**Kick-off: 10 t heavy load transfer cart**

Mould shops and steel fabricators need to move loads between crane bays without laying rails across their aisles. We will build them a flat-deck, battery-driven, trackless cart. A crane sets the load down and an operator walks beside it. Plan for 40 carts a year at a factory cost of no more than €15,000 each.

Requirements:

- Carry 10 t, centred, on timbers or on four equal feet.
- Take 3 t set down with its centre 100 mm from either end and 200 mm off the centre line, without tipping.
- Deck at least 3.4 x 1.9 m and no higher than 700 mm. The cart must pass a 2.6 m doorway.
- Empty mass no more than 3.2 t, so that a customer's smaller crane can lift it.
- With 10 t: at least 15 m/min on the level, start and hold on a 4% ramp, and turn on the spot inside an 8 m square.
- 3 km loaded on level floor per charge. Customers have 48 V chargers with SBX175 connectors.
- Dusty indoor concrete. The cart must keep driving with 5 mm of unevenness between its support points.
- Radio control, with a cabled handset as fallback. Stop function to ISO 13849-1, PL d.
- Warn people before and during travel, and detect an obstacle 1 m ahead across the full width, both ways.
- A loaded cart with a flat battery must be towable. The battery must be reached from above.

We are a medium-sized industrial vehicle builder. We can cut, form, weld, machine, assemble and paint. Our regular suppliers cover foundry and forge work, hydraulics, plastics, rubber, gearing, electrical equipment, heat treatment and plating.

**Design reasoning**

## What 10 t does to four corners

I allow 2,500 kg for the empty cart, so the loaded cart weighs 12.5 t, or 122.6 kN. Four equal feet put 24.5 kN each on the deck.

The support points do not share the load equally. When the cart turns, its castors swing sideways and shift their contact points. With a trail of 210 mm and swivels 1,340 mm apart, one castor then stands 460 mm from the centre line and the other 880 mm. About 56 kN rests on the pair, so the nearer one takes 56 x 880/1,340 = 37 kN. The floor's 5 mm adds some 4.5 kN, if a corner of the frame gives about 1.1 mm per kN. I design every wheel for 42.6 kN.

## Steering without a steering gear

The cart must turn on the spot. Steering each driven wheel on its own turntable would do it, but needs two more drives and rings, which the cost aim does not favour. Two fixed driven wheels, steered by their difference in speed, need neither. They stand 1,700 mm apart near the control end, and castors carry the far end.

One central castor would always keep three points on the floor. But with 3 t near the far end and 200 mm off centre, the common centre of mass lies 109 mm from the centre line, and with the castor swung to the other side the support there ends about 15 mm from that line. The cart would tip, so I use two castors.

The deck is 3,800 x 2,200 mm. Its far corner lies 3,150 mm along and 1,100 mm across from the middle of the drive axle, so it sweeps a circle of 6.7 m.

## A frame that gives to the floor

Closed box beams would be stiff in twist, and a stiff cart rocks on an uneven floor. Suspension would cost height and money. I use open sections: two welded H girders in S355, joined by 200 mm channels in S235. By estimate, the empty cart lifts one castor at 7 mm of unevenness while both driven wheels keep their grip.

When the castors trail toward the far end, the wheelbase is 2,885 mm. All 98 kN at its middle then puts 35 kN m on each girder. Its section modulus is 370 cm³, which gives 96 MPa, or about 105 MPa where a tray bolt hole and a cable hole share one section. Outside the girders each driven wheel bears on two channels, 330 mm from the girder's middle: 42.6 x 0.33/2 = 7 kN m each, or 42 MPa.

A plain 25 mm deck would weigh 1,640 kg and take the cart past 3.2 t, even with the 200 mm channels left out. A bare foot in the middle of a panel sets the thickness of the fixed plates. In a 418 mm gap between channels it gives 24.5 x 0.418/8 = 1.3 kN m. Even shared by 400 mm of plate, that would put about 300 MPa in 7.94 mm, above the 235 of S235. So the fixed plates are 9.53 mm thick and of S355: 300 x (7.94/9.53)² = 208 MPa against 355. The hatches have ribs 145 mm apart, stay at 7.94 mm and lie 1.6 mm low. The whole deck weighs about 610 kg and the 200 mm channels 330 kg.

## Stacking everything under the deck

The deck stands at 602 mm and the frame ends at 392 mm. Below it come the castor's pad, shim, top plate and slewing ring. A 300 mm castor wheel passes 25 mm below the bolt heads of the top plate. The driven wheels are 350 mm.

The treads are polyurethane of 93 Shore A. I estimate that 25 mm of it gives 8 to 11% under load, where plain rubber would give over 30%. Both figures need a test.

## Torque at the driven wheels

I take 2% of the weight as rolling drag and 3.5% at the start. Starting on 4% then needs 7.5% of 122.6 kN, or 9.2 kN, which is 805 N m a wheel. A 2.2 kW motor gives 14.5 N m at 1,450 rpm. Through 80:1 at 85% that is 985 N m and 18.1 rpm, or 19.9 m/min.

The spring brake's 20 N m becomes 1,600 N m at the wheel; holding on the ramp takes 430.

Turning on the spot is the hardest case, because the loaded castors must be swung round. The peak of 2,600 N m a wheel gives 2 x 2,600/0.175 x 0.85 = 25.3 kN m of yaw. I estimate a need of 18, and 22 with the load 400 mm toward the castors.

The gear motor is bought complete, with brake and encoder. Its hollow shaft sits on the axle, and a torque arm holds its case. At peak the arm's bush carries 2,600/0.3 = 8.7 kN. The motors lie behind the axles with 154 mm between their cowls, enough to draw one off.

## Carrying the wheels

An overhung driven wheel would load its axle harder. I put a bearing on each side, 118 mm from the wheel's middle. Half of 42.6 kN on that lever bends the 70 mm seat to about 85 MPa with its keyway taken out. A side push of 21 kN at the floor would raise that to about 150 MPa, so the axle is 42CrMo4. Spherical roller bearings accept the tilt left in a welded bracket. The outer one locates the axle and the inner one floats.

Each castor has two wheels, one on each side of a central leg. Twins roll round the swivel where one wide wheel would scrub. With the whole corner on one wheel, the ring sees 42.6 kN at 233 mm, or 9.9 kN m, against a static rating of 33. The ring needs a flat seat, so the castor's top plate is milled and bolted on, never welded. Shims at its corners take up the pull of the frame's welds.

## Forty carts a year

At this volume the frame is laser-cut plate and sawn channel, MAG welded. That needs fixtures but no tools for each piece. Most machining is kept for the wheel units.

Wheel cores run to 240 a year in two sizes, enough to pay for patterns. They are sand cast in ductile iron, with 2° of draft and 10 mm fillets in their hollows. The treads are poured on.

## Energy for 3 km

Taking the starting drag of 4.3 kN all the way, 3 km needs 3.6 kWh at the floor and about 5.5 kWh from the battery. Eight 6 V, 210 Ah lead-acid blocks hold 10.1 kWh, of which I use 80%. A 140 Ah set would give 5.4 kWh, with nothing left for ramps, turns or ageing. Lithium would save mass that we do not need to save, at a higher price.

The blocks hang in a tray between the girders, under three loose hatches. The heaviest hatch weighs about 47 kg and is lifted with hooks.

## Stopping, warning and towing

A two-channel safety relay watches the stop button, the handset, the receiver, the charging contact and the brake release. When it opens, the drives lose power and both brakes set unless freed by hand, whatever the PLC does. Four lamps with sounders warn from 2 s before the cart moves. One photoelectric sensor looks out from the middle of each end.

A hand lever inside the right skirt frees both brakes by cable for towing. Its switch opens the stop chain, so the cart cannot drive with its brakes freed.

The towing eye is a 19 mm plate under the last two channels, which reaches out through the skirt at the castor end. It takes a rigid bar, which also holds the cart back while its brakes are freed. To start on the ramp takes 7.5% of 126.5 kN, or 9.5 kN, plus the drag of the gears. It takes more if the cart last drove toward its control end, because the castors must then swing round. By the 22 kN m above, that needs up to 22/2.675 = 8.2 kN at the swivels. With 5.1 kN for the slope and 2.2 kN of starting drag at the driven wheels it makes 15.5 kN, plus the gears; I allow 17 kN. Half of that pulls at the middle of each channel's lower leg, 75 x 9 mm and 890 mm long: 8.5 x 0.89/4 = 1.9 kN m, or about 225 MPa against 235. A sign beside the eye limits towing to 19 m/min, just under the cart's own speed: pulled faster, the motors can generate more voltage than their controllers stand.

Battery cables run in one steel conduit and signal leads from the far end in another. Outside these, most cables along the frame are tied to welded saddles. The motor cables hang free, but stay above the skirts' lower edge.

## Build and service order

Girders and channels are welded first, then pads, towing eye, skirts and deck, and the frame is painted. Drive units and castors are built on the bench and bolted on from below, each by eight M16, and come off the same way. The castors' wheels are fitted once those bolts are tight. The wired cabinet follows, then the tray, battery and cables. The hatches go in last.

## Check against the brief

The scanners required below before release are not yet in the model: it still has one photoelectric sensor at each end.

- **10 t:** on timbers met by calculation, with about 105 MPa in the girders against 355; a proof load is to follow. On four bare feet not shown: in the middle of a deck panel, 208 MPa against 355 assumes that 400 mm of plate share the load, and at least 240 mm must. The stress under the smallest foot has to be worked out, and ribs added if it is too high; the proof load must include a small bare foot. Until then, feet must stand over beams or on timbers.
- **3 t near an end:** met; tipping over the end takes over 5 t, and the common centre of mass lies only 109 mm off the centre line, where the support reaches at least 460 mm.
- **Deck, height, doorway:** met at 3.8 x 2.2 m, 602 mm, and 2,292 mm over the lifting lugs.
- **Mass:** met by calculation, but the parts add up to about 2.9 t. That is 0.4 t more than I allowed, which raises the loaded weight by some 3%; to be weighed.
- **Speed and ramp:** met by calculation, 19.9 m/min and 985 N m against 805. If the castors must first swing round, the 15.5 kN found for towing takes 1,360 N m a wheel, within the peak of 2,600.
- **Turn on the spot:** the 6.7 m circle fits. Torque, and grip on dusty concrete, are to be tested, and a load toward the castors leaves little reserve. A centred load needs 18/1.7 = 10.6 kN from each driven wheel, a friction of 0.32 on its 33 kN; if dust allows less, the treads must change.
- **3 km:** met by calculation, 5.5 kWh against 8.1 usable; to be tested. The charging connector matches.
- **5 mm unevenness:** to be tested.
- **Radio and handset:** not complete. The receiver and the handset's socket are fitted, but the transmitter, to be bought as a set with its receiver, and the cabled handset are not in the model yet and must be added. Of the handset's ten poles, four serve its two-channel stop button, one the supply, and five start, forward, back, left and right.
- **PL d:** laid out for it; to be validated.
- **Warning:** met; lamps and sounders run from 2 s before the cart moves until it stands. **Obstacle across the full width:** missed. The sensor reaches 2.5 m, but only along the middle. Before release a safety laser scanner must take its place at each end, with a field that covers the cart's full 2,292 mm at 1 m ahead. Its height, its link to the stop chain and false stops from dust have to be worked out, and it costs more.
- **Towing:** not shown. I allow 17 kN at the eye against an estimated 15.5 kN plus the drag of the gears, and that leaves only 4% in the channels' legs. The eye's plate must be extended to a third channel, or the legs stiffened. The brakes can be freed by hand; lever force and drag to be tested.
- **Battery from above:** met; the opening under the hatches is 890 x 665 mm, and the blocks fill 744 x 528.
- **Cost:** not costed; parts, scanners and labour must be priced against the €15,000. Lead-acid blocks, steering by wheel speed, and cut and sawn steel serve it.

One more point is open: on a 10 mm step I estimate the slewing ring's static safety at only 1.9. Its maker must confirm that this is enough, or a larger ring is needed.

design.py (build123d, millimetres) builds the pieces and their assembly, and ends with product, the parts list, where each made piece names the folder of its shop programs. Its other words: bodies: what moves as one, the first standing still; joins: how the copies of a body hold; joints: a tree, each at 0 in the pose drawn; stops: copies that meet at the end of a range; couples: gears, screws, belts and cables; rolls: how it runs on the floor; cables: drawn only; order: each copy with the way it comes from, and how far; show: about six seconds of the product at work; along: threaded on before the wire is fixed; carries: the load of its use; yearly: how many are made in a year; spec: the ratings, loads, sizes and flows of such a product; drives: what moves each axis; tools: tool points with their payload. Part 1 of 4:

FILE: design.py
"""Battery trackless transfer cart, 10 t: two driven wheels, and two twin-wheel castors on slewing rings.

x runs across the cart, y along it, z up. The control end looks toward -y."""

import math
from functools import cache

from build123d import *


# Stock gauges of sheet and plate
GA16, GA14, GA11 = 1.52, 1.9, 3.04
PL5, PL6, PL8, PL10, PL13, PL16, PL19, PL32, PL38 = 4.76, 6.35, 7.94, 9.53, 12.7, 15.88, 19.05, 31.75, 38.1
SIDES = (-1, 1)
PITCH = {3: 0.5, 4: 0.7, 5: 0.8, 6: 1, 8: 1.25, 10: 1.5, 12: 1.75, 16: 2}
CLEAR = {3: 3.4, 4: 4.5, 5: 5.5, 6: 6.6, 8: 9, 12: 13.5, 16: 17.5}
WASHER = {12: (13, 24, 2.5), 16: (17, 30, 3)}
FINE = 1.5  # pitch of glands, panel threads and the M45 nuts

# Deck and skirts
LENGTH, WIDTH, HATCH_TOP = 3800, 2200, 600
OVERHANG, SKIRT_H, DECK_CORNER = 10, 470, 6
UNDER = HATCH_TOP - PL8
HEIGHT = UNDER + PL10  # the fixed plates are thicker than the hatches, which have ribs
HEM = UNDER - SKIRT_H
SIDE_X, END_Y = WIDTH / 2 - OVERHANG, LENGTH / 2 - OVERHANG
IN_X, IN_Y = SIDE_X - PL6, END_Y - PL6
BAY_Y, BAY_L = -140, 740
HATCHES, HATCH_PITCH, HATCH_GAP, HATCH_CORNER = 3, 580, 2, 12  # the middle hatch as long as its neighbours
BAY_W = HATCHES * HATCH_PITCH
HATCH_RIBS, RIB_L, RIB_H, RIB_T = 4, 655, 100, 10
HOOK_NOTCH, HOOK_Y = (10, 30), 250
LUG_Y, LUG_TIP_Z, LUG_EYE_Z, LUG_OUT, LUG_R, LUG_HOLE = 1425, 444, 552, 28, 28, 26
CHARGE_Y, CHARGE_Z, CHARGE_WINDOW = -70, 452, (34, 76)
CHARGE_PLUG, CHARGE_SCREW_X, CHARGE_SCREW_PITCH, CHARGE_BRACKET_H = (80, 55, 26), -1040, 28.6, 130  # SBX175 housing
LAMP_X, LAMP_Z, LAMP_SCREW, LAMP_BASE, LAMP_LENS = 836, 362, 46, (56, 105, 8), (48, 82, 36)
LAMP_GRILLE, LAMP_SLOTS, LAMP_SLOT_PITCH = (52, 26, 14), 3, 7
HOOD_Z, HOOD_W, HOOD_H, HOOD_D, HOOD_EAR, HOOD_EAR_H = 497, 68, 58, 70, 52, 52
HOOD_SCREWS = [(s * 45, HOOD_Z + dz) for s in SIDES for dz in (-20, 15)]
SENSOR, SENSOR_SCREW = (24, 48, 56), (18.5, 12)
SENSOR_LEAD_Z, LEAD_HOLE, LEAD_SLEEVE = 482, 13, 14
ANTENNA_X, ANTENNA_IN, ANTENNA_Z, ANTENNA_L, ANTENNA_ARM = 480, 130, 157, 90, (40, 150)

# Frame
# Its open sections let it twist, so the driven wheels keep their grip on an uneven floor.
BEAM_H, BEAM_LEG, BEAM_WALL = 200, 75, 9  # rolled channels, drawn without their taper and root radii
EDGE_H, EDGE_LEG, EDGE_WALL = 100, 50, 6
SOFFIT = UNDER - BEAM_H
EDGE_X, EDGE_Y = IN_X - EDGE_LEG, IN_Y - EDGE_LEG
GIRDER_X, FLANGE_W, SNIPE = 520, 150, 10
WEB_HOLE, WEB_HOLE_Z, WEB_HOLES_Y = 32, 430, {"plus": BAY_Y + 5, "minus": BAY_Y - 82}
WEB_H = BEAM_H - 2 * PL13
MEMBER_L, OUTRIGGER_L = 2 * GIRDER_X - FLANGE_W, EDGE_X - GIRDER_X - FLANGE_W / 2
GUSSET_TOE, GUSSET_KNEE, GUSSET_LAND = 200, 330, 15
CONDUIT_X, CONDUIT_Z, CONDUIT_D, CONDUIT_WALL, CONDUIT_PAST, CONDUIT_HOLE = 480, 543, 40, 2, 15, 46
EYE_Y, EYE, EYE_HOLE = 1805, (50, 55), 20
TOW_W, TOW_START, TOW_END, TOW_PIN_Y, TOW_HOLE, TOW_CORNER = 80, 1180, 1958, 1928, 26, 30
TOW_SIGN, TOW_SIGN_X = (120, 60, 1), 130
SADDLE, SADDLE_SLOT, TIE_BAND = (30, 12, 8), (10, 3.5), (7.6, 1.5)
LEAD, BUNDLE, HARNESS = 6, 13, 26  # what a cable tie is drawn tight on
STRIP_BEARER_X, STRIP_BEARER_H = BAY_W / 2 + HATCH_GAP + PL13 / 2, 120
# Each wheel unit is bolted to two pads, which lie under the outriggers so far ahead of its middle and behind it.
DRIVE_SPAN, CASTOR_SPAN = 175, 185
PAD, PAD_OUT, PAD_BOLT = (350, 90), 20, (150, 20)
PAD_HOLES = [(s * PAD_BOLT[0], e * PAD_BOLT[1]) for s in SIDES for e in SIDES]
BRACKET_BOLTS, SEAT_BOLTS = ([(x, e * (span + PAD_OUT) + y) for e in SIDES for x, y in PAD_HOLES] for span in (DRIVE_SPAN, CASTOR_SPAN))

# Drive units, with u outward along the axle from the middle of the wheel
# The wheels stand so far out that half the payload may be set down 100 from either end; to tip the cart takes 5.8 t there, or 12.7 t on the last 800 of the deck.
DRIVE_Y, TRACK, DRIVE_D, WHEEL_W, TREAD_T, TREAD_EDGE = DRIVE_SPAN - LUG_Y, 1700, 350, 160, 25, 6
AXLE_Z, DRIVE_CORE_D = DRIVE_D / 2, DRIVE_D - 2 * TREAD_T
RIM_T, DISC_T, DRIVE_HUB_D, CORE_DRAFT, CORE_FILLET = 18, 26, 120, 2, 10
BRACKET_TOP = SOFFIT - 2 * PL19
WALL_U, WALL_HALF, WALL_KNEE, WALL_R, WALL_BORE, WALL_CHAMFER = 95, 230, 70, 110, 140, 0.5
TIE_Y, TIE_H = 195, 100
CAP_D, CAP_PCD, CAP_BOLTS, ARM_BOLTS = 200, 170, 6, 8
SEAT_D, SEAT_PRESS, COLLAR_D, JOURNAL_D, STUB_D = 70, 0.06, 80, 60, 50  # the wheel's seat is H7/s6
BEARING_U, BEARING_D, BEARING_W = 104, 110, 28  # spherical roller bearing 22212
CARTRIDGE_U, CAP_U, CAP_T, CAP_BORE, CAP_FLOOR, FLOAT = 86, 138, 22, 98, 153, 0.5
FLANGE_U = WALL_U + PL19 + GA16
SEAL_W, WHEEL_SEAL_D, CAP_SEAL_D, SLEEVE_D = 10, 100, 90, 70
NIPPLE_U, NIPPLE_TAP = 145, 10
AXLE_NOSE, AXLE_STEP, AXLE_TAIL, AXLE_TAP, AXLE_PITCH, AXLE_NUT_H = 150, -186, -396, 38, 2, 16
WHEEL_KEY, WHEEL_KEY_SINK = (20, 12, 125), 7.5  # DIN 6885
HUB_KEYWAY = (WHEEL_KEY[0], SEAT_D / 2 - WHEEL_KEY_SINK + WHEEL_KEY[1] + 0.4)
STUB_KEY, STUB_KEY_SINK, STUB_KEY_U = (14, 9, 140), 5.5, -295  # DIN 6885
CASE_U, CASE_W, CASE_HALF, CASE_WALL, QUILL_PAST = -196, 200, 110, 28, 5
SHAFT_Y = {"second": 110, "first": 190, "motor": 250}
STAGES = (4, 4, 5)
ARM_REACH, ARM_ANGLE, ARM_PCD, ARM_R, ARM_EYE, ARM_BORE = 300, 15, 160, 100, 55, 100
ARM_PIN = (ARM_REACH * math.cos(math.radians(ARM_ANGLE)), ARM_REACH * math.sin(math.radians(ARM_ANGLE)))
PIN_D, PIN_COLLAR, BUSH_D, BUSH_W, EYE_D = 40, 55, 70, 60, 86
MOTOR_FLANGE, MOTOR_FLANGE_T, MOTOR_SPIGOT, MOTOR_PCD, MOTOR_SHAFT = 200, 14, 180, 215, 28  # square, with the spigot and bolt circle of IEC 100 B5
MOTOR_D, MOTOR_L, ROTOR_D, TAIL_D, COWL_D, COWL_LAP, COWL_END = 160, 240, 100, 20, 180, 10, 377
BOX_U, BOX_W, BOX_TOP, BOX_LEAD = 100, 100, 145, 118
BRAKE_D, BRAKE_U, ENCODER_D, ENCODER_U = 130, 286, 58, 356
LEVER_U, LEVER_L, LEVER_D, LEVER_SWING, ANCHOR_U, BOWDEN = 268, 190, 10, 10, 195, 6
MOTOR_X = TRACK / 2 + CASE_U - CASE_W
MOTOR_Y = DRIVE_Y + SHAFT_Y["motor"]  # behind the axles, with room between the two to draw off a cowl or a motor

# Brake release, inside the right skirt, with its knob just below the skirt's edge
RELEASE_Y, RELEASE_Z, RELEASE_L, RELEASE_SWING, RELEASE_KNOB = -200, 330, 230, 40, 32
RELEASE_BASE, RELEASE_BASE_AT, RELEASE_BAR, RELEASE_OUT, RELEASE_PIVOT = (180, 130, 6), (30, 5), (24, 8), 40, 16
RELEASE_SCREWS = [(RELEASE_BASE_AT[0] + s * 78, RELEASE_BASE_AT[1] + e * 53) for s in SIDES for e in SIDES]
RELEASE_ANCHOR, RELEASE_WIRES, RELEASE_SWITCH, RELEASE_SWITCH_AT = 90, (32, 56), (50, 30, 30), (50, 0)
CRANK_R = LEVER_L * math.sin(math.radians(LEVER_SWING)) / (2 * math.sin(math.radians(RELEASE_SWING / 2)))
CRANK = (CRANK_R * math.sin(math.radians(RELEASE_SWING / 2)), CRANK_R * math.cos(math.radians(RELEASE_SWING / 2)))

# Castors, with u along the axle from the middle of the fork's leg
SWIVEL_X, SWIVEL_Y, TRAIL = 670, LUG_Y, 210
CASTOR_D, CASTOR_W, CASTOR_U, CASTOR_HUB_D, TREAD_CROWN = 300, 100, 100, 135, 2
CASTOR_Y, CASTOR_CORE_D = SWIVEL_Y - TRAIL, CASTOR_D - 2 * TREAD_T
RING_BORE, RING_RACE, RING_D, RING_H, RING_STEP = 190, 260, 330, 46, 5  # four-point slewing ring
INNER_PCD, OUTER_PCD, RING_BOLTS = 215, 305, 8
CASTOR_SEAT, SEAT_HOLE, SEAT_RECESS, RECESS_D, SEAT_SHIM_W = (420, 500), 250, 3, RING_D + 0.03, 50
SEAT_TOOLING = [(s * 185, e * 130) for s in SIDES for e in SIDES]
SEAT_TOP = SOFFIT - PL19 - GA11
RING_Z = SEAT_TOP - PL32 + SEAT_RECESS - RING_H
CROWN_D, CROWN_T, CROWN_SPIGOT, CROWN_SPIGOT_H = 250, 22, RING_BORE - 0.03, 6
CROWN_Z = RING_Z - CROWN_T
LEG_HALF, LEG_KNEE, LEG_R = 110, 30, 85
BOSS_D, BOSS_COLLAR, BOSS_HALF, BOSS_BORE, BOSS_PRESS = 110, 120, CASTOR_U - CASTOR_W / 2 - 3, 60, 0.08  # H7/u6
LEG_EYE = (-TRAIL, CASTOR_D / 2)
CONE_BORE, CUP_D, CUP_W, CONE_W, TAPER_W = 50, 90, 17, 20, 21.75  # tapered roller bearing 30210
CUP_SEAT = CUP_D - 0.06  # R7
CUP_U, CASTOR_SLEEVE_D, HUB_CORE_D = 16, 65, 82
SHOULDER_U, NUT_U = (CASTOR_U + s * (CUP_U + TAPER_W) for s in SIDES)
NUT_THREAD, NUT_H, THREAD_L, RELIEF = 45, 13, 17, 3

# Cross members: the y of each channel's web, and the way that its legs point
BAY_SPAN = (BAY_L + BEAM_LEG - BEAM_WALL) / 2
WEBS_Y = [DRIVE_Y - DRIVE_SPAN, DRIVE_Y + DRIVE_SPAN, -810, BAY_Y - BAY_SPAN, BAY_Y + BAY_SPAN, 690, SWIVEL_Y - CASTOR_SPAN, SWIVEL_Y + CASTOR_SPAN]
STATIONS = [(y - way * BEAM_WALL / 2, way) for y, way in zip(WEBS_Y, (-1, 1, 1, 1, -1, 1, -1, 1))]
CONDUIT_START = WEBS_Y[0] - CONDUIT_PAST
POWER_END, SIGNAL_END = WEBS_Y[3] + CONDUIT_PAST, WEBS_Y[-1] + CONDUIT_PAST

# Battery
BLOCK, BLOCK_PLAY, POLE = (180, 260, 250), 8, (55, 95)
BLOCK_PITCH, ROW_Y = BLOCK[0] + BLOCK_PLAY, (BLOCK[1] + BLOCK_PLAY) / 2
POLE_D, POLE_H = 20, 16
TRAY_X, TRAY_Y = 2 * BLOCK_PITCH + BLOCK_PLAY / 2, 2 * ROW_Y + BLOCK_PLAY / 2
RAIL, RAIL_T, BEARER = 40, 4, (60, 10)
HANGER_OUT, HANGER_HALF, HANGER_R, HANGER_FOOT = 512, 285, 12, 116
TRAY_BOLT_X, TRAY_BOLTS_Y = 480, (-200, 0, 200)
CLAMP_L, CLAMP_W, CLAMP_T, CLAMP_BOLT_X, CLAMP_PAD_T, CLAMP_SQUEEZE = 870, 50, 5, 418, 12, 4
CLAMP_POST_H, CLAMP_STUD = CLAMP_W - CLAMP_T, 14
NEST_T, COVER, COVER_T = 12, (880, 600), 3
BLOCK_Z = SOFFIT - CLAMP_PAD_T + CLAMP_SQUEEZE - BLOCK[2]
FUSE_X, FUSE_Y, FUSE_SCREW, FUSE_STUD, FUSE_LEAD, FUSE_BODY = -418, BAY_Y + 25, 56, 30, 34, (30, 86)

# Cabinet
CAB_W, CAB_H, CAB_RIM, CAB_GAP, DOOR_GAP = 740, 300, 25, 1.5, 2
CAB_Z = HEM + CAB_H / 2
DOOR_W, DOOR_H = (CAB_W - 2 * CAB_RIM - 3 * DOOR_GAP) / 2, CAB_H - 2 * CAB_RIM - 2 * DOOR_GAP
DOOR_X = (DOOR_W + DOOR_GAP) / 2
DEVICES = {"isolator": (-258, 300), "selector": (-176, 300), "stop": (-94, 300), "socket": (-216, 244), "meter": (-131, 244), "latch": (36, 297)}
PANEL_THREAD, METER_D, PANEL_PLAY = 22, 52, 0.5  # IEC 60947-5-1 button holes
LATCH_PLATE, LATCH_DROP = (25, 88, 6), 24
SOCKET_FLANGE = 32
CAB_D, FRONT_D, FRONT_PLAY, SEAM_D, SEAM_X = 280, 71, 0.3, 59, (-290, 0, 290)
DOOR_D, HINGE_X, HINGE_D, HINGE_ROD, HINGE_EYE, HINGE_SPACER, LIP = 24, 328, 14, 10, 10.5, 15, (16, 236)
GASKET_T, GASKET_W, GASKET_SQUEEZE = 6, 14, 2
COLLAR_X, COLLAR, COLLAR_R, COLLAR_BAR, COLLAR_GAP = 161, (298, 216), 12, (2, 30), 1  # to the middle of the bar
COLLAR_EDGE = GA14 + GASKET_T - GASKET_SQUEEZE
FRAME_D = COLLAR_EDGE + COLLAR_BAR[1]
SHELL_START = FRAME_D + GA14 + GASKET_T - GASKET_SQUEEZE
POST, HINGE_TAP = FRAME_D - DOOR_D - GA14, 13
CAM_L, CAM_W, CAM_SQUARE, CAM_PLAY, RAMP, RAMP_ANGLE = 40, 16, 8, 0.05, (22, 11), 17
CAM_D = FRAME_D + GA14 + CAM_PLAY
DOOR_OPEN = 2 * math.degrees(math.atan((CAB_W / 2 - CAB_RIM - HINGE_X) / HINGE_D))
FRONT_IN = CAB_H - 2 * GA14
SHELL_W, SHELL_H = CAB_W - 2 * GA14, FRONT_IN - 2 * FRONT_PLAY
BACK_Y = CAB_D - END_Y
CHEEK_L, CHEEK_FOOT, CHEEK_KNEE = 240, 170, 390
CHEEK_SCREWS, CHEEK_SHIM = [(d, z) for d in (100, 215) for z in (200, 355)], 15
CHEEK_X = CAB_W / 2 + GA16
CLINCH_HOLE, STANDOFF_HOLE, STANDOFF_H = {5: 6.4, 6: 8.7}, {3: 4.2, 5: 7.1}, 12
GLAND_Z, GLAND_PLATE, GLAND_WINDOW = 205, (670, 96), (620, 44)
FIELD_LEADS = ("front left lamp", "charger pilot", "left brake", "front sensor", "rear left lamp", "rear sensor", "rear right lamp", "right brake", "brake release", "front right lamp")
FIELD_X = {name: 24 * (k - (len(FIELD_LEADS) - 1) / 2) for k, name in enumerate(FIELD_LEADS)}
SINK, SINK_Y, SINK_SCREWS = (690, 196), -1723, [(s * 130, e * 80) for s in SIDES for e in SIDES]
SINK_TOP = CAB_Z - SHELL_H / 2 + GA14 + PL10
CONTROLLER_X, CONTROLLER_Y, CONTROLLER, CONTROLLER_SCREWS = 235, -1755, (180, 130, 52), [(s * 82, e * 45) for s in SIDES for e in SIDES]
BUS_Z, PLUS_STUD, MINUS_STUD, SOCKET_X = 200, (-40, -17), (40, 10), 55
CONTACTOR_AT, CONTACTOR, CONTACTOR_EAR, CONTACTOR_STUDS = (-45, -1788), (64, 64, 50), 40, ((-15, -20), (15, 10))
CONVERTER_AT, CONVERTER, CONVERTER_EAR = (65, -1775), (64, 80, 34), 40
FUSE_BOX_AT, FUSE_BOX, FUSE_BOX_EAR, FUSE_BOX_STUD = (-119, -1768), (70, 36, 40), 43, 25
BATTERY_GLAND_X, ENCODER_X, COAX_X = 140, CONTROLLER_X - SOCKET_X, 290
SIGNAL_GLANDS = [*FIELD_X.values(), COAX_X, -ENCODER_X, ENCODER_X]
PLATE_Z, PLATE, PLATE_SCREWS = 338, (660, 136), [(s * 318, e * 56) for s in SIDES for e in SIDES]
PLATE_Y = BACK_Y - STANDOFF_H - PL5
PLC_X, PLC, PLC_EAR = -218, (130, 90, 70), 73
SAFETY_X, SAFETY, SAFETY_EAR = 147, (90, 45, 70), 53
RADIO_X, RADIO, RADIO_EAR = 245, (110, 90, 45), 63
EAR_T = 4
BOARD, BOARD_T, BOARD_SCREWS = (236, 100), 1.6, [(x, e * 44) for x in (-112, 0, 112) for e in SIDES]
BOARD_Y = BACK_Y - 2 * STANDOFF_H - BOARD_T
FIELD_ROW, TOP_ROW = -32, 34
TOP_PLUGS = {"plc": -89, "stop": -49, "pendant": -15, "coil": 14, "supply": 35, "radio": 57, "safety": 91}


# ---------------------------------------------------------------- sketches that several pieces share

def half_section(outside, inside=(), edge=1.0):
    """Half the section of a round piece from (diameter, from, to) steps along z, its outer corners chamfered."""
    points = [(d / 2, z) for d, a, b in outside for z in (a, b)]
    points += [(d / 2, z) for d, a, b in inside[::-1] for z in (b, a)] or [(0, outside[-1][2]), (0, outside[0][1])]
    points = [p for p, before in zip(points, points[-1:] + points) if p != before]
    corners = []
    for before, here, after in zip(points[-1:] + points, points, points[1:] + points):
        into, out = Vector(here) - Vector(before), Vector(after) - Vector(here)
        if edge and here[0] and into.cross(out).Z > 0 and min(into.length, out.length) > 1.2 * edge:
            corners.append(Vector(here))
    with BuildSketch(Plane.XZ) as section:
        Polygon(*points, align=None)
        if corners:
            chamfer([v for v in section.vertices() if any((Vector(v) - c).length < 1e-6 for c in corners)], edge)
    return section.sketch


def channel_section(height, leg, wall):
    with BuildSketch() as section:
        Rectangle(height, leg, align=(Align.CENTER, Align.MIN))
        with Locations((0, wall)):
            Rectangle(height - 2 * wall, leg, align=(Align.CENTER, Align.MIN), mode=Mode.SUBTRACT)
    return section.sketch


def folded_section(plane, width, depth, t):
    """A U of sheet, bent to an inside radius of one thickness."""
    with BuildSketch(plane) as section:
        with Locations((0, depth)):
            RectangleRounded(width, 2 * depth, 2 * t)
            RectangleRounded(width - 2 * t, 2 * depth - 2 * t, t, mode=Mode.SUBTRACT)
            Rectangle(width, depth, align=(Align.CENTER, Align.MIN), mode=Mode.SUBTRACT)
    return section.sketch


def tangent(point, centre, radius, side):
    """Where a straight edge from the point runs into the circle."""
    reach = Vector(point) - Vector(centre)
    angle = math.atan2(reach.Y, reach.X) + side * math.acos(radius / reach.length)
    return centre[0] + radius * math.cos(angle), centre[1] + radius * math.sin(angle)


def mirrored(points):
    return [*points, *[(-x, y) for x, y in points[::-1]]]


def bolt_circle(pcd, count, start):
    angles = [math.radians(start + k * 360 / count) for k in range(count)]
    return [(pcd / 2 * math.cos(a), pcd / 2 * math.sin(a)) for a in angles]


def flanks(radius, eye):
    """Where the two straight edges of a torque arm leave the circle about the axle, and meet the one about the pin."""
    lean = math.acos((radius - eye) / ARM_REACH)
    ways = [Vector(math.cos(a), math.sin(a)) for a in (math.radians(ARM_ANGLE) + s * lean for s in SIDES)]
    return [(way * radius, Vector(ARM_PIN) + way * eye) for way in ways]


def grease_hole(length):
    Hole(6 / 2, NIPPLE_TAP)
    Hole(5 / 2, length)


def blind_thread(d, depth):
    Hole(d / 2, depth)
    Hole((d - PITCH[d]) / 2, depth + 3 * PITCH[d])


UP = (Align.CENTER, Align.CENTER, Align.MIN)
DOWN = (Align.CENTER, Align.CENTER, Align.MAX)
CAP_HOLES, ARM_HOLES, MOTOR_HOLES = bolt_circle(CAP_PCD, CAP_BOLTS, 30), bolt_circle(ARM_PCD, ARM_BOLTS, 0), bolt_circle(MOTOR_PCD, 4, 45)
INNER_HOLES, OUTER_HOLES = (bolt_circle(pcd, RING_BOLTS, 180 / RING_BOLTS) for pcd in (INNER_PCD, OUTER_PCD))
LAMP_SCREWS = [(s * LAMP_X, LAMP_Z + e * LAMP_SCREW) for s in SIDES for e in SIDES]
SENSOR_SCREWS = [(s * SENSOR_SCREW[0], HOOD_Z + SENSOR_SCREW[1]) for s in SIDES]
CHARGE_SCREWS = [(CHARGE_SCREW_X, CHARGE_Z + e * CHARGE_SCREW_PITCH / 2) for e in SIDES]


# ---------------------------------------------------------------- deck and skirts

def deck_plate(length):
    with BuildPart() as deck:
        with BuildSketch() as outline:
            Rectangle(WIDTH, length, align=(Align.CENTER, Align.MIN))
            fillet(outline.vertices().group_by(Axis.Y)[-1], DECK_CORNER)
        extrude(amount=PL10)
    return deck.part


def make_front_deck():
    return deck_plate(LENGTH / 2 + BAY_Y - BAY_L / 2)


def make_rear_deck():
    return deck_plate(LENGTH / 2 - BAY_Y - BAY_L / 2)


def make_deck_strip():
    with BuildPart() as strip:
        Box((WIDTH - BAY_W) / 2, BAY_L, PL10, align=UP)
    return strip.part


def make_hatch():
    """A hook goes down through a notch, clear of the ledges, and catches under the plate."""
    width = HATCH_PITCH - HATCH_GAP
    with BuildPart() as hatch:
        with BuildSketch():
            RectangleRounded(width, BAY_L - 2 * HATCH_GAP, HATCH_CORNER)
            with GridLocations(width, 2 * HOOK_Y, 2, 2):
                RectangleRounded(2 * HOOK_NOTCH[0], HOOK_NOTCH[1], 4, mode=Mode.SUBTRACT)
        extrude(amount=PL8)
    return hatch.part


def make_hatch_rib():
    with BuildPart() as rib:
        Box(RIB_T, RIB_H, RIB_L)
    return rib.part


def side_skirt(window):
    with BuildPart() as skirt:
        with BuildSketch():
            with Locations((0, HEM + SKIRT_H / 2)):
                Rectangle(2 * IN_Y, SKIRT_H)
            if window:
                with Locations((CHARGE_Y, CHARGE_Z)):
                    RectangleRounded(*CHARGE_WINDOW, 3, mode=Mode.SUBTRACT)
        extrude(amount=PL6)
    return skirt.part


def make_left_skirt():
    return side_skirt(window=True)


def make_right_skirt():
    return side_skirt(window=False)


def end_skirt(cabinet):
    with BuildPart() as skirt:
        with BuildSketch():
            with Locations((0, HEM + SKIRT_H / 2)):
                Rectangle(2 * SIDE_X, SKIRT_H)
            if cabinet:
                with Locations((0, CAB_Z)):
                    Rectangle(CAB_W + 2 * CAB_GAP, CAB_H + 2 * CAB_GAP, mode=Mode.SUBTRACT)
            else:  # the towing eye passes through, clear of the skirt
                with Locations((0, SOFFIT - PL19 / 2)):
                    Rectangle(TOW_W + 2 * CAB_GAP, PL19 + 2 * CAB_GAP, mode=Mode.SUBTRACT)
        extrude(amount=PL6)
        with Locations((-LAMP_X, LAMP_Z), (LAMP_X, LAMP_Z), (0, SENSOR_LEAD_Z)):
            Hole(LEAD_HOLE / 2)
        with Locations(*HOOD_SCREWS, *SENSOR_SCREWS, *LAMP_SCREWS):
            Hole(4 / 2)
    return skirt.part


def make_front_skirt():
    return end_skirt(cabinet=True)


def make_rear_skirt():
    # Lamps and sensor as at the control end
    return end_skirt(cabinet=False)


def make_lifting_lug():
    eye, tip = (LUG_OUT, LUG_EYE_Z - LUG_TIP_Z), (4, 0)
    with BuildPart() as lug:
        with BuildSketch():
            Polygon((0, 0), tip, tangent(tip, eye, LUG_R, 1), eye, (0, eye[1]), align=None)
            with Locations(eye):
                Circle(LUG_R)
                Circle(LUG_HOLE / 2, mode=Mode.SUBTRACT)
        extrude(amount=PL16)
    return lug.part


def make_sensor_hood():
    """Drawn upside down: the roof on z = 0, the ears on y = 0."""
    bend = 2 * GA14
    with BuildPart() as hood:
        extrude(folded_section(Plane.XZ.offset(-HOOD_D), HOOD_W, HOOD_H, GA14), amount=HOOD_D - bend)
        with BuildSketch(Plane.XY.offset(HOOD_H - HOOD_EAR_H)):
            with Locations((HOOD_W / 2 - GA14 + HOOD_EAR, HOOD_EAR)):
                RectangleRounded(2 * HOOD_EAR, 2 * HOOD_EAR, bend)
                RectangleRounded(2 * (HOOD_EAR - GA14), 2 * (HOOD_EAR - GA14), GA14, mode=Mode.SUBTRACT)
            Rectangle(HOOD_EAR, bend, align=Align.MIN, mode=Mode.INTERSECT)
            mirror(about=Plane.YZ)
        extrude(amount=HOOD_EAR_H)
        with Locations(*[Plane.XZ * Pos(x, HOOD_Z + HOOD_H / 2 - z) for x, z in HOOD_SCREWS]):
            Hole(CLEAR[4] / 2, bend)
    return hood.part


# ---------------------------------------------------------------- frame

def make_girder_web():
    with BuildPart() as web:
        with BuildSketch():
            with Locations((0, SOFFIT + BEAM_H / 2)):
                Rectangle(2 * EDGE_Y, WEB_H)
            with Locations(*[(y, WEB_HOLE_Z) for y in WEB_HOLES_Y.values()]):
                Circle(WEB_HOLE / 2, mode=Mode.SUBTRACT)
        extrude(amount=PL8)
    return web.part


def make_top_flange():
    with BuildPart() as flange:
        Box(2 * EDGE_Y, FLANGE_W, PL13, align=UP)
    return flange.part


def make_bottom_flange():
    with BuildPart() as flange:
        Box(2 * EDGE_Y, FLANGE_W, PL13, align=UP)
        with Locations(*[(BAY_Y + y, GIRDER_X - TRAY_BOLT_X) for y in TRAY_BOLTS_Y]):
            Hole(12 / 2)
    return flange.part


def make_stiffener():
    """The conduit lies on the bottom of its hole with 6 of play above it, and is welded there."""
    bore = CONDUIT_HOLE / 2
    with BuildPart() as stiffener:
        with BuildSketch() as outline:
            with Locations((PL8 / 2, SOFFIT + PL13)):
                Rectangle((FLANGE_W - PL8) / 2, WEB_H, align=Align.MIN)
            chamfer(outline.vertices().group_by(Axis.X)[0], SNIPE)
            with Locations((GIRDER_X - CONDUIT_X, CONDUIT_Z - CONDUIT_D / 2 + bore)):
                Circle(bore, mode=Mode.SUBTRACT)
        extrude(amount=PL8)
    return stiffener.part


@cache
def make_cross_member():
    with BuildPart() as member:
        extrude(channel_section(BEAM_H, BEAM_LEG, BEAM_WALL), amount=MEMBER_L / 2, both=True)
    return member.part


def make_outrigger():
    with BuildPart() as outrigger:
        extrude(channel_section(BEAM_H, BEAM_LEG, BEAM_WALL), amount=OUTRIGGER_L / 2, both=True)
    return outrigger.part


def make_edge_beam():
    with BuildPart() as beam:
        extrude(channel_section(EDGE_H, EDGE_LEG, EDGE_WALL), amount=IN_Y, both=True)
    return beam.part


def make_end_beam():
    with BuildPart() as beam:
        extrude(channel_section(EDGE_H, EDGE_LEG, EDGE_WALL), amount=EDGE_X, both=True)
    return beam.part


GUSSET_EDGE = [(EDGE_X, GUSSET_KNEE), (IN_X - GUSSET_LAND, GUSSET_TOE), (IN_X, GUSSET_TOE), (IN_X, UNDER - EDGE_H), (EDGE_X, UNDER - EDGE_H)]


def make_skirt_gusset():
    """Braces the skirt, and backs the lifting lugs."""
    with BuildPart() as gusset:
        with BuildSketch():
            Polygon(*GUSSET_EDGE, align=None)
        extrude(amount=PL8)
    return gusset.part


def make_strip_bearer():
    """Under the free edge of a deck strip, from web to web of two outriggers, and notched for their upper legs. A foot of 2.5 t leaves no set."""
    length = 2 * BAY_SPAN - BEAM_WALL
    with BuildPart() as bearer:
        with BuildSketch():
            Rectangle(length, STRIP_BEARER_H, align=(Align.CENTER, Align.MAX))
            with GridLocations(length, 0, 2, 1):
                Rectangle(2 * (BEAM_LEG - BEAM_WALL + 1), 2 * (BEAM_WALL + 1), mode=Mode.SUBTRACT)
        extrude(amount=PL13)
    return bearer.part


def make_seat_rib():
    """Ties a castor's two outriggers together over the outer ends of their pads."""
    with BuildPart() as rib:
        with BuildSketch() as outline:
            Rectangle(2 * CASTOR_SPAN - BEAM_WALL, BEAM_H)
            chamfer(outline.vertices(), SNIPE)
        extrude(amount=PL10)
    return rib.part


@cache
def make_seat_pad():
    with BuildPart() as pad:
        Box(*PAD, PL19, align=UP)
        with Locations(*PAD_HOLES):
            Hole(16 / 2)
    return pad.part


def make_release_pad():
    with BuildPart() as pad:
        with BuildSketch():
            with Locations(RELEASE_BASE_AT):
                RectangleRounded(*RELEASE_BASE[:2], 8)
        extrude(amount=PL13)
        with Locations(*RELEASE_SCREWS):
            Hole(6 / 2)
    return pad.part


def make_cabinet_cheek():
    """x is the depth behind the end face."""
    top = UNDER - EDGE_H
    with BuildPart() as cheek:
        with BuildSketch():
            Polygon((PL6, CHEEK_FOOT), (CHEEK_L, CHEEK_FOOT), (CHEEK_L, CHEEK_KNEE), (PL6 + EDGE_LEG, top), (PL6, top), align=None)
        extrude(amount=PL6)
        with Locations(*CHEEK_SCREWS):
            Hole(CLEAR[6] / 2)
    return cheek.part


def make_cheek_shim():
    """Fills the room that the cabinet needs to go up between its cheeks; its gauge is chosen to suit."""
    (near, low), (far, high) = min(CHEEK_SCREWS), max(CHEEK_SCREWS)
    with BuildPart() as shim:
        with BuildSketch():
            with Locations(((near + far) / 2, (low + high) / 2)):
                RectangleRounded(far - near + 2 * CHEEK_SHIM, high - low + 2 * CHEEK_SHIM, 8)
        extrude(amount=GA16)
        with Locations(*CHEEK_SCREWS):
            Hole(CLEAR[6] / 2)
    return shim.part


def make_antenna_arm():
    """Welded to the front skirt, it holds the antenna where it reaches out below the steel."""
    with BuildPart() as arm:
        with BuildSketch() as outline:
            Rectangle(*ANTENNA_ARM, align=(Align.CENTER, Align.MIN))
            fillet(outline.vertices().group_by(Axis.Y)[-1], 10)
        extrude(amount=PL6)
        with Locations((0, ANTENNA_IN)):
            Hole(12 / 2)
    return arm.part


def conduit(length):
    with BuildPart() as tube:
        Cylinder(CONDUIT_D / 2, length, align=UP)
        Hole(CONDUIT_D / 2 - CONDUIT_WALL)
    return tube.part


def make_power_conduit():
    return conduit(POWER_END - CONDUIT_START)


def make_signal_conduit():
    return conduit(SIGNAL_END - CONDUIT_START)


def make_socket_bracket():
    """Welded under the edge beam, and to the skirt below the window."""
    with BuildPart() as bracket:
        with Locations((-IN_X, UNDER - EDGE_H)):
            Box(CHARGE_PLUG[0], CHARGE_BRACKET_H, PL6, align=(Align.MIN, Align.MAX, Align.MIN))
        with Locations(*CHARGE_SCREWS):
            Hole(6 / 2)
    return bracket.part


@cache
def make_cable_eye():
    with BuildPart() as eye:
        with BuildSketch() as outline:
            Rectangle(*EYE, align=(Align.CENTER, Align.MAX))
            fillet(outline.vertices().group_by(Axis.Y)[0], EYE_HOLE)
            with Locations((0, LAMP_Z - SOFFIT)):
                Circle(EYE_HOLE / 2, mode=Mode.SUBTRACT)
        extrude(amount=PL6)
    return eye.part


def make_towing_eye():
    """Welded under the last two cross members, which share its pull. It takes a rigid bar with a 25 pin."""
    with BuildPart() as plate:
        with BuildSketch() as outline:
            with Locations((0, TOW_START)):
                Rectangle(TOW_W, TOW_END - TOW_START, align=(Align.CENTER, Align.MIN))
            fillet(outline.vertices().group_by(Axis.Y)[-1], TOW_CORNER)
            with Locations((0, TOW_PIN_Y)):
                Circle(TOW_HOLE / 2, mode=Mode.SUBTRACT)
        extrude(amount=PL19)
    return plate.part


# ---------------------------------------------------------------- drive units

def make_bracket_top():
    with BuildPart() as top:
        with BuildSketch():
            RectangleRounded(PAD[0], 2 * (DRIVE_SPAN + PAD_OUT) + PAD[1], 10)
            RectangleRounded(WHEEL_W + 4, WHEEL_W + 40, 20, mode=Mode.SUBTRACT)
        extrude(amount=PL19)
        with Locations(*BRACKET_BOLTS):
            Hole(CLEAR[16] / 2)
    return top.part


def side_wall(ear):
    """The two walls of a bracket are welded on a mandrel through their bores; the spherical bearings take what tilt is left."""
    knee, top = (WALL_HALF, WALL_KNEE), (WALL_HALF, BRACKET_TOP - AXLE_Z)
    with BuildPart() as wall:
        with BuildSketch():
            Polygon(*mirrored([tangent(knee, (0, 0), WALL_R, -1), knee, top]), align=None)
            Circle(WALL_R)
            if ear:
                Polygon(*flanks(WALL_R, ARM_EYE)[0], tangent(top, ARM_PIN, ARM_EYE, -1), top, align=None)
                with Locations(ARM_PIN):
                    Circle(ARM_EYE)
                    Circle(PIN_D / 2 + 0.2, mode=Mode.SUBTRACT)
        extrude(amount=PL19)
        Hole(WALL_BORE / 2)
        chamfer(wall.edges().filter_by(GeomType.CIRCLE).filter_by(lambda e: abs(e.radius - WALL_BORE / 2) < 0.01), WALL_CHAMFER)
        with Locations(*CAP_HOLES):
            Hole(12 / 2)
    return wall.part


@cache
def make_bracket_wall():
    return side_wall(ear=False)


@cache
def make_torque_wall():
    return side_wall(ear=True)


def make_bracket_tie():
    with BuildPart() as tie:
        with BuildSketch() as outline:
            Rectangle(2 * WALL_U, TIE_H, align=(Align.CENTER, Align.MAX))
            chamfer(outline.vertices().group_by(Axis.Y)[-1], SNIPE)
        extrude(amount=PL13)
    return tie.part


@cache
def make_cartridge_shim():
    """Its gauge is chosen to suit the welded bracket, so that the inner bearing stands in the middle of its float."""
    with BuildPart() as shim:
        Cylinder(CAP_D / 2, GA16, align=UP)
        Hole(WALL_BORE / 2 + 0.5)
        with Locations(*CAP_HOLES):
            Hole(CLEAR[12] / 2)
    return shim.part


@cache
def make_cartridge():
    seal_u = BEARING_U - SEAL_W - 4
    with BuildPart() as cartridge:
        revolve(half_section([(WALL_BORE - 0.06, CARTRIDGE_U, FLANGE_U), (CAP_D, FLANGE_U, CAP_U)],
                             [(COLLAR_D + 4, CARTRIDGE_U, seal_u), (WHEEL_SEAL_D, seal_u, BEARING_U), (BEARING_D, BEARING_U, CAP_U)]), Axis.Z)
        with Locations(*CAP_HOLES):
            Hole(CLEAR[12] / 2, 2 * CAP_U)
    return cartridge.part


def make_outer_cap():
    """Clamps the outer ring of the locating bearing."""
    nose, back = BEARING_U + BEARING_W, CAP_U + CAP_T
    with BuildPart() as cap:
        revolve(half_section([(BEARING_D - 0.06, nose, CAP_U), (CAP_D, CAP_U, back)], [(CAP_BORE, nose, CAP_FLOOR), (0, CAP_FLOOR, back)]), Axis.Z)
        with Locations(*CAP_HOLES):
            Hole(CLEAR[12] / 2, 2 * back)
        with Locations(Plane.YZ * Pos(0, NIPPLE_U, CAP_D / 2)):
            grease_hole((CAP_D - CAP_BORE) / 2 + 1)
    return cap.part


def make_inner_cap():
    """Leaves the inner bearing free to float, and carries the shaft seal."""
    nose, back = BEARING_U + BEARING_W + FLOAT, CAP_U + CAP_T
    with BuildPart() as cap:
        revolve(half_section([(BEARING_D - 0.06, nose, CAP_U), (CAP_D, CAP_U, back)],
                             [(CAP_BORE, nose, back - SEAL_W - 1.5), (SLEEVE_D + 6, back - SEAL_W - 1.5, back - SEAL_W), (CAP_SEAL_D, back - SEAL_W, back)], 0.5), Axis.Z)
        with Locations(*CAP_HOLES):
            Hole(CLEAR[12] / 2, 2 * back)
        with Locations(Plane.YZ * Pos(0, NIPPLE_U, CAP_D / 2)):
            grease_hole((CAP_D - CAP_BORE) / 2 + 1)
    return cap.part


AXLE_STEPS = [(STUB_D - 0.02, AXLE_TAIL, AXLE_STEP), (JOURNAL_D + 0.02, AXLE_STEP, -BEARING_U), (COLLAR_D, -BEARING_U, -WHEEL_W / 2),
              (SEAT_D + SEAT_PRESS, -WHEEL_W / 2, WHEEL_W / 2 - 3), (JOURNAL_D + 0.02, WHEEL_W / 2 - 3, BEARING_U + BEARING_W - 4),
              (JOURNAL_D - 3, BEARING_U + BEARING_W - 4, BEARING_U + BEARING_W), (JOURNAL_D, BEARING_U + BEARING_W, AXLE_NOSE)]
KEYWAYS = [(WHEEL_KEY, 0, SEAT_D / 2 - WHEEL_KEY_SINK), (STUB_KEY, STUB_KEY_U, STUB_D / 2 - STUB_KEY_SINK)]


def make_drive_axle():
    """The nose is threaded M60 x 2: its nut clamps bearing and spacer against the wheel, which is keyed and pressed up to the collar."""
    with BuildPart() as axle:
        revolve(half_section(AXLE_STEPS), Axis.Z)
        for (width, height, length), u, floor in KEYWAYS:
            with BuildSketch(Plane.YZ.offset(floor)):
                with Locations((0, u)):
                    SlotOverall(length, width, rotation=90)
            extrude(amount=height, mode=Mode.SUBTRACT)
        with Locations((0, 0, AXLE_TAIL)):
            blind_thread(16, AXLE_TAP)
    return axle.part


@cache
def ring(outside, bore, length, edge=0.5):
    with BuildPart() as part:
        revolve(half_section([(outside, 0, length)], [(bore, 0, length)], edge), Axis.Z)
    return part.part


def make_wheel_spacer():
    return ring(COLLAR_D, JOURNAL_D + 0.1, BEARING_U - WHEEL_W / 2, 1)


def make_reducer_spacer():
    return ring(SLEEVE_D, JOURNAL_D + 0.1, -CASE_U - QUILL_PAST - BEARING_U - BEARING_W, 1)


def make_axle_washer():
    """Bridges the reducer's hollow shaft, and clamps it, the spacer and the inner bearing against the axle's collar."""
    with BuildPart() as washer:
        Cylinder(SLEEVE_D / 2, PL16, align=UP)
        Hole(CLEAR[16] / 2)
    return washer.part


def core_pockets(diameter, width, hub):
    """The hollows between hub and rim of a cast wheel core, drafted outward from its disc."""
    rim, mouth = diameter / 2 - RIM_T, width / 2 + 10
    inward, outward = (z * math.tan(math.radians(CORE_DRAFT)) for z in ((width - DISC_T) / 2, width / 2 - mouth))
    with BuildSketch(Plane.XZ) as pockets:
        Polygon((hub / 2 + outward, mouth), (hub / 2 + inward, DISC_T / 2), (rim - inward, DISC_T / 2), (rim - outward, mouth), align=None)
        fillet(pockets.vertices().group_by(Axis.Y)[0], CORE_FILLET)
        mirror(about=Plane.XZ)
    return pockets.sketch


def make_drive_core():
    with BuildPart() as core:
        Cylinder(DRIVE_CORE_D / 2, WHEEL_W)
        revolve(core_pockets(DRIVE_CORE_D, WHEEL_W, DRIVE_HUB_D), Axis.Z, mode=Mode.SUBTRACT)
        Hole(SEAT_D / 2)
        chamfer(core.edges().filter_by(GeomType.CIRCLE).filter_by(lambda e: abs(e.radius - SEAT_D / 2) < 0.01), 1)
        Box(HUB_KEYWAY[1], HUB_KEYWAY[0], WHEEL_W, align=(Align.MIN, Align.CENTER, Align.CENTER), mode=Mode.SUBTRACT)
    return core.part


def make_drive_tread():
    with BuildPart() as tyre:
        Cylinder(DRIVE_D / 2, WHEEL_W)
        fillet(tyre.edges().filter_by(GeomType.CIRCLE), TREAD_EDGE)
        Hole(DRIVE_CORE_D / 2)
    return tyre.part


def make_torque_arm():
    """The peak of 2600 N m puts 8.7 kN on its bush: 3.6 MPa in the rubber, and 45 MPa of bending in the pin."""
    lower, upper = flanks(ARM_R, ARM_EYE)
    with BuildPart() as arm:
        with BuildSketch():
            Polygon(*lower, *upper[::-1], align=None)
            Circle(ARM_R)
            Circle(ARM_BORE / 2, mode=Mode.SUBTRACT)
            with Locations(ARM_PIN):
                Circle(ARM_EYE)
                Circle(EYE_D / 2 + 0.1, mode=Mode.SUBTRACT)
        extrude(amount=PL16)
        with Locations(*ARM_HOLES):
            Hole(CLEAR[12] / 2)
    return arm.part


def make_torque_eye():
    return ring(EYE_D, BUSH_D, BUSH_W, 1)


def make_torque_pin():
    """z = 0 is the wall's face. The bush floats on it, 2 clear of the collar."""
    case = -CASE_U - WALL_U - PL19
    collar = case - BUSH_W - 2
    with BuildPart() as pin:
        revolve(half_section([(PIN_D, 2 - PL19, 0), (PIN_COLLAR, 0, collar), (PIN_D, collar, case - 3)]), Axis.Z)
    return pin.part


# ---------------------------------------------------------------- castors

@cache
def make_castor_seat():
    """The castor's top plate, drawn upside down. It is bolted on and never welded, so its recess stays as flat as it is milled; the hole clears the inner ring's bolts."""
    with BuildPart() as seat:
        with BuildSketch():
            RectangleRounded(*CASTOR_SEAT, 20)
        extrude(amount=PL32)
        with Locations((0, 0, PL32)):
            CounterBoreHole(SEAT_HOLE / 2, RECESS_D / 2, SEAT_RECESS)
        for places, size in ((OUTER_HOLES, 12), (SEAT_BOLTS, 16), (SEAT_TOOLING, 6)):
            with Locations(*places):
                Hole(CLEAR[size] / 2)
    return seat.part


@cache
def make_seat_shim():
    """Its gauge is chosen at each corner to fill the gap to the welded pad within 0.05, so that the bolts do not twist the seat.
    It is 2.3 to 3.8 thick, which keeps their tips clear of the frame above the pad."""
    with BuildPart() as shim:
        with BuildSketch():
            RectangleRounded(SEAT_SHIM_W, PAD[1], 4)
            with Locations(*[(-SEAT_SHIM_W / 2, e * PAD_BOLT[1]) for e in SIDES]):
                SlotCenterToCenter(SEAT_SHIM_W, CLEAR[16], mode=Mode.SUBTRACT)
        extrude(amount=GA11)
    return shim.part


@cache
def make_fork_crown():
    with BuildPart() as crown:
        revolve(half_section([(CROWN_D, CROWN_Z, RING_Z), (CROWN_SPIGOT, RING_Z, RING_Z + CROWN_SPIGOT_H)]), Axis.Z)
        with Locations(*INNER_HOLES):
            Hole(12 / 2, RING_Z + CROWN_SPIGOT_H)
    return crown.part


@cache
def make_fork_leg():
    """Stands between the two wheels, so that one boss holds their axle."""
    axle, back, front = LEG_EYE, (-LEG_HALF, CROWN_Z), (LEG_HALF, CROWN_Z - LEG_KNEE)
    with BuildPart() as leg:
        with BuildSketch():
            Polygon(back, tangent(back, axle, LEG_R, 1), tangent(front, axle, LEG_R, -1), front, (LEG_HALF, CROWN_Z), align=None)
            with Locations(axle):
                Circle(LEG_R)
        extrude(amount=PL38)
        with Locations(axle):
            Hole(BOSS_D / 2 + 0.5)
    return leg.part


@cache
def make_fork_boss():
    """Welded into the leg on both sides, and bored afterwards. With 42.6 kN on one wheel the axle bears on its ends with 50 MPa, half of the fit's pressure."""
    with BuildPart() as boss:
        revolve(half_section([(BOSS_D, -BOSS_HALF, PL38 / 2), (BOSS_COLLAR, PL38 / 2, BOSS_HALF)], [(BOSS_BORE, -BOSS_HALF, BOSS_HALF)], 0.5), Axis.Z)
    return boss.part


CASTOR_AXLE_END = [(NUT_THREAD - 2.5, NUT_U - 1 - RELIEF, NUT_U - 1), (NUT_THREAD, NUT_U - 1, NUT_U - 1 + THREAD_L)]
CASTOR_AXLE_TAIL = [(d, -end, -start) for d, start, end in CASTOR_AXLE_END]
CASTOR_AXLE_SEATS = [(CONE_BORE - 0.02, CASTOR_AXLE_TAIL[0][2], 1 - BOSS_HALF), (BOSS_BORE + BOSS_PRESS, 1 - BOSS_HALF, BOSS_HALF),
                     (CASTOR_SLEEVE_D, BOSS_HALF, SHOULDER_U), (CONE_BORE - 0.02, SHOULDER_U, CASTOR_AXLE_END[0][1])]


@cache
def make_castor_axle():
    """Shrunk into the boss up to its collar. Each end is threaded M45 x 1.5 for the nut that sets that wheel's bearings to 0.05 of play."""
    with BuildPart() as axle:
        revolve(half_section([*CASTOR_AXLE_TAIL[::-1], *CASTOR_AXLE_SEATS, *CASTOR_AXLE_END]), Axis.Z)
    return axle.part


@cache
def make_castor_core():
    """The shoulder has the abutment size of a 30210, so that a drift reaches the back of each cup."""
    with BuildPart() as core:
        Cylinder(CASTOR_CORE_D / 2, CASTOR_W)
        revolve(core_pockets(CASTOR_CORE_D, CASTOR_W, CASTOR_HUB_D), Axis.Z, mode=Mode.SUBTRACT)
        Hole(HUB_CORE_D / 2)
        with Locations((0, 0, CASTOR_W / 2), (0, 0, -CASTOR_W / 2)):
            Hole(CUP_SEAT / 2, CASTOR_W / 2 - CUP_U)
        chamfer(core.edges().filter_by(GeomType.CIRCLE).filter_by(lambda e: abs(e.radius - CUP_SEAT / 2) < 0.01 and abs(e.arc_center.Z) > CUP_U + 1), 1)
    return core.part


@cache
def make_castor_tread():
    """Crowned, so that it scrubs less as the castor swings."""
    core, edge, half = CASTOR_CORE_D / 2, CASTOR_D / 2 - TREAD_CROWN, CASTOR_W / 2
    with BuildPart() as tyre:
        with BuildSketch(Plane.XZ) as section:
            with BuildLine():
                Polyline((edge, half), (core, half), (core, -half), (edge, -half))
                ThreePointArc((edge, -half), (CASTOR_D / 2, 0), (edge, half))
            make_face()
            fillet(section.vertices().group_by(Axis.X)[-1], TREAD_EDGE)
        revolve(axis=Axis.Z)
    return tyre.part


def make_seal_spacer():
    """Matches the axle's collar on the other side of the boss."""
    return ring(CASTOR_SLEEVE_D, CONE_BORE + 0.1, SHOULDER_U - BOSS_HALF, 1)

# ---------------------------------------------------------------- battery tray

HANGER_HOLES = [(TRAY_BOLT_X - TRAY_X, y) for y in TRAY_BOLTS_Y]
HANGER_TAPS = {8: [(CLAMP_BOLT_X - TRAY_X, e * ROW_Y) for e in SIDES], 5: [(-FUSE_X - TRAY_X, FUSE_Y - BAY_Y + e * FUSE_SCREW) for e in SIDES]}


def make_tray_hanger():
    """Drawn upside down: the flange on z = 0, the wall's inside on x = 0."""
    reach, drop = HANGER_OUT - TRAY_X, SOFFIT - HANGER_FOOT
    with BuildPart() as hanger:
        with BuildSketch(Plane.XZ) as section:
            Rectangle(reach, PL8, align=Align.MIN)
            Rectangle(PL8, drop, align=Align.MIN)
            fillet(section.vertices().sort_by_distance((PL8, PL8, 0))[0], HANGER_R)
            fillet(section.vertices().sort_by_distance((0, 0, 0))[0], HANGER_R + PL8)
        extrude(amount=HANGER_HALF, both=True)
        with Locations(*HANGER_HOLES):
            Hole(CLEAR[12] / 2)
        for size, places in HANGER_TAPS.items():
            with Locations(*places):
                Hole(size / 2)
    return hanger.part


def make_tray_rail():
    with BuildPart() as rail:
        with BuildSketch():
            Rectangle(RAIL, RAIL_T, align=Align.MIN)
            Rectangle(RAIL_T, RAIL, align=Align.MIN)
        extrude(amount=TRAY_X, both=True)
    return rail.part


def make_tray_bearer():
    with BuildPart() as bearer:
        Box(*BEARER, 2 * TRAY_X)
    return bearer.part


def make_tray_floor():
    with BuildPart() as floor:
        Box(2 * TRAY_X - 2, 2 * TRAY_Y - 2, GA11, align=UP)
        with GridLocations(BLOCK_PITCH, 2 * ROW_Y, 3, 2):
            Hole(10)
    return floor.part


def make_battery_nest():
    """Its foam webs keep an air gap between the blocks, and give way to blocks that are oversize or bulge."""
    with BuildPart() as nest:
        with BuildSketch():
            Rectangle(2 * TRAY_X - 2, 2 * TRAY_Y - 2)
            with GridLocations(BLOCK_PITCH, 2 * ROW_Y, 4, 2):
                RectangleRounded(*BLOCK[:2], 8, mode=Mode.SUBTRACT)
        extrude(amount=NEST_T)
    return nest.part


CLAMP_HOLES = [(s * CLAMP_BOLT_X, CLAMP_W / 2) for s in SIDES]


def make_clamp_bar():
    """An angle with its heel on the x axis; its upright leg carries the cover."""
    with BuildPart() as bar:
        with BuildSketch(Plane.YZ):
            Rectangle(CLAMP_W, CLAMP_T, align=Align.MIN)
            Rectangle(CLAMP_T, CLAMP_W, align=Align.MIN)
        extrude(amount=CLAMP_L / 2, both=True)
        with Locations(*CLAMP_HOLES):
            Hole(CLEAR[8] / 2)
    return bar.part


def make_clamp_pad():
    """Soft enough to hold blocks that are 2 taller or shorter."""
    with BuildPart() as pad:
        Box(3 * BLOCK_PITCH + BLOCK[0], CLAMP_W, CLAMP_PAD_T, align=UP)
    return pad.part


def make_battery_cover():
    """Keeps tools and drips off the poles and the fuse; gas leaves at its open sides."""
    with BuildPart() as cover:
        with BuildSketch():
            RectangleRounded(*COVER, 20)
        extrude(amount=COVER_T)
        with GridLocations(2 * CLAMP_BOLT_X, 2 * ROW_Y, 2, 2):
            Hole(CLEAR[8] / 2)
    return cover.part


# ---------------------------------------------------------------- cabinet

def make_cabinet_front():
    """Its face lies on z = 0, and z runs into the cabinet."""
    with BuildPart() as front:
        extrude(folded_section(Plane.YZ, CAB_H, FRONT_D, GA14), amount=CAB_W / 2, both=True)
        Box(CAB_W - 2 * CAB_RIM, CAB_H - 2 * CAB_RIM, 2 * GA14, mode=Mode.SUBTRACT)
        for x, side, depth, diameter in FRONT_HOLES:
            with Locations(Plane.XZ * Pos(x, depth, -side * CAB_H / 2)):
                Hole(diameter / 2, 2 * GA14)
    return front.part


HINGE_BORE = HINGE_ROD + 0.2
FRONT_HOLES = [*[(x, e, SEAM_D, CLEAR[5]) for x in SEAM_X for e in SIDES], *[(s * HINGE_X, e, HINGE_D, d) for s in SIDES for e, d in zip(SIDES, (CLEAR[5], HINGE_BORE))]]
SHELL_STANDOFFS = [(x, PLATE_Z - CAB_Z + y) for x, y in PLATE_SCREWS]


def collar_line(grow):
    """The outline of a door's collar, so much outside the middle of its bar."""
    with BuildSketch() as outline:
        RectangleRounded(COLLAR[0] + 2 * grow, COLLAR[1] + 2 * grow, COLLAR_R + grow)
    return outline.sketch


def make_seal_frame():
    # Welded into the front behind the doors; what passes their edges runs out at the front's open ends
    with BuildPart() as plate:
        with BuildSketch():
            Rectangle(CAB_W, FRONT_IN)
            with GridLocations(2 * COLLAR_X, 0, 2, 1):
                add(collar_line(-COLLAR_BAR[0] / 2), mode=Mode.SUBTRACT)
        extrude(amount=GA14)
    return plate.part


@cache
def make_door_collar():
    # Stands round a window of the seal frame, and presses into the door's gasket; its ends are welded shut at the bottom
    thick, height = COLLAR_BAR
    with BuildPart() as collar:
        with BuildSketch():
            add(collar_line(thick / 2))
            add(collar_line(-thick / 2), mode=Mode.SUBTRACT)
            with Locations((0, -COLLAR[1] / 2)):
                Rectangle(COLLAR_GAP, 2 * thick, mode=Mode.SUBTRACT)
        extrude(amount=height)
    return collar.part


@cache
def make_door_gasket():
    # Closed-cell foam
    with BuildPart() as gasket:
        with BuildSketch():
            add(collar_line(GASKET_W / 2))
            add(collar_line(-GASKET_W / 2), mode=Mode.SUBTRACT)
        extrude(amount=GASKET_T)
    return gasket.part


def make_frame_gasket():
    # The edges of the shell and its sides press into it
    with BuildPart() as gasket:
        with BuildSketch():
            Rectangle(CAB_W, FRONT_IN)
            RectangleRounded(CAB_W - 2 * GASKET_W, FRONT_IN - 2 * GASKET_W, 6, mode=Mode.SUBTRACT)
        extrude(amount=GASKET_T)
    return gasket.part


def make_cabinet_shell():
    # Back, roof and floor, with the back's outside on z = 0
    with BuildPart() as shell:
        extrude(folded_section(Plane.YZ, SHELL_H, CAB_D - SHELL_START, GA14), amount=SHELL_W / 2, both=True)
        with BuildSketch():
            with Locations((0, GLAND_Z - CAB_Z)):
                SlotOverall(*GLAND_WINDOW)
            with Locations(*SHELL_STANDOFFS):
                Circle(STANDOFF_HOLE[5] / 2)
        extrude(amount=GA14, mode=Mode.SUBTRACT)
        with Locations(*[Plane.XZ * Pos(x, CAB_D - SEAM_D) for x in SEAM_X]):
            Hole(CLINCH_HOLE[5] / 2, CAB_H)
        with Locations(*[Plane.XZ * Pos(x, BACK_Y - SINK_Y - y, SHELL_H / 2) for x, y in SINK_SCREWS]):
            Hole(CLEAR[6] / 2, 2 * GA14)
    return shell.part


def make_cabinet_side():
    # x is the depth behind the end face
    with BuildPart() as side:
        with BuildSketch() as outline:
            with Locations((SHELL_START, CAB_Z)):
                Rectangle(CAB_D - SHELL_START, SHELL_H, align=(Align.MIN, Align.CENTER))
            fillet(outline.vertices().group_by(Axis.X)[-1], 2 * GA14)
        extrude(amount=GA14)
        with Locations(*CHEEK_SCREWS):
            Hole(CLINCH_HOLE[6] / 2)
    return side.part


def door_holes(side):
    """Place and diameter of each device's hole, seen from inside the door."""
    return [((side * DOOR_X - x, z - CAB_Z), (METER_D if name == "meter" else PANEL_THREAD) + PANEL_PLAY) for name, (x, z) in DEVICES.items() if x * side > 0]


def door(side):
    bend = 2 * GA14
    with BuildPart() as pan:
        extrude(folded_section(Plane.XZ, DOOR_W, DOOR_D, GA14), amount=DOOR_H / 2 - bend, both=True)
        extrude(folded_section(Plane.YZ, DOOR_H, DOOR_D, GA14), amount=DOOR_W / 2 - bend, both=True)
        with Locations(Plane.XZ * Pos(side * (DOOR_X - HINGE_X), HINGE_D)):
            Hole(HINGE_EYE / 2, DOOR_H)
        for place, diameter in door_holes(side):
            with Locations(place):
                Hole(diameter / 2, bend)
    return pan.part


def make_left_door():
    return door(-1)


def make_right_door():
    return door(1)


def make_door_lip():
    # Lies behind the right door, which so holds the left one shut
    with BuildPart() as lip:
        Box(*LIP, GA14, align=UP)
    return lip.part


def make_door_post():
    # Stops the doors, so that their gaskets cannot be crushed
    with BuildPart() as post:
        Box(POST, POST, LIP[1])
    return post.part
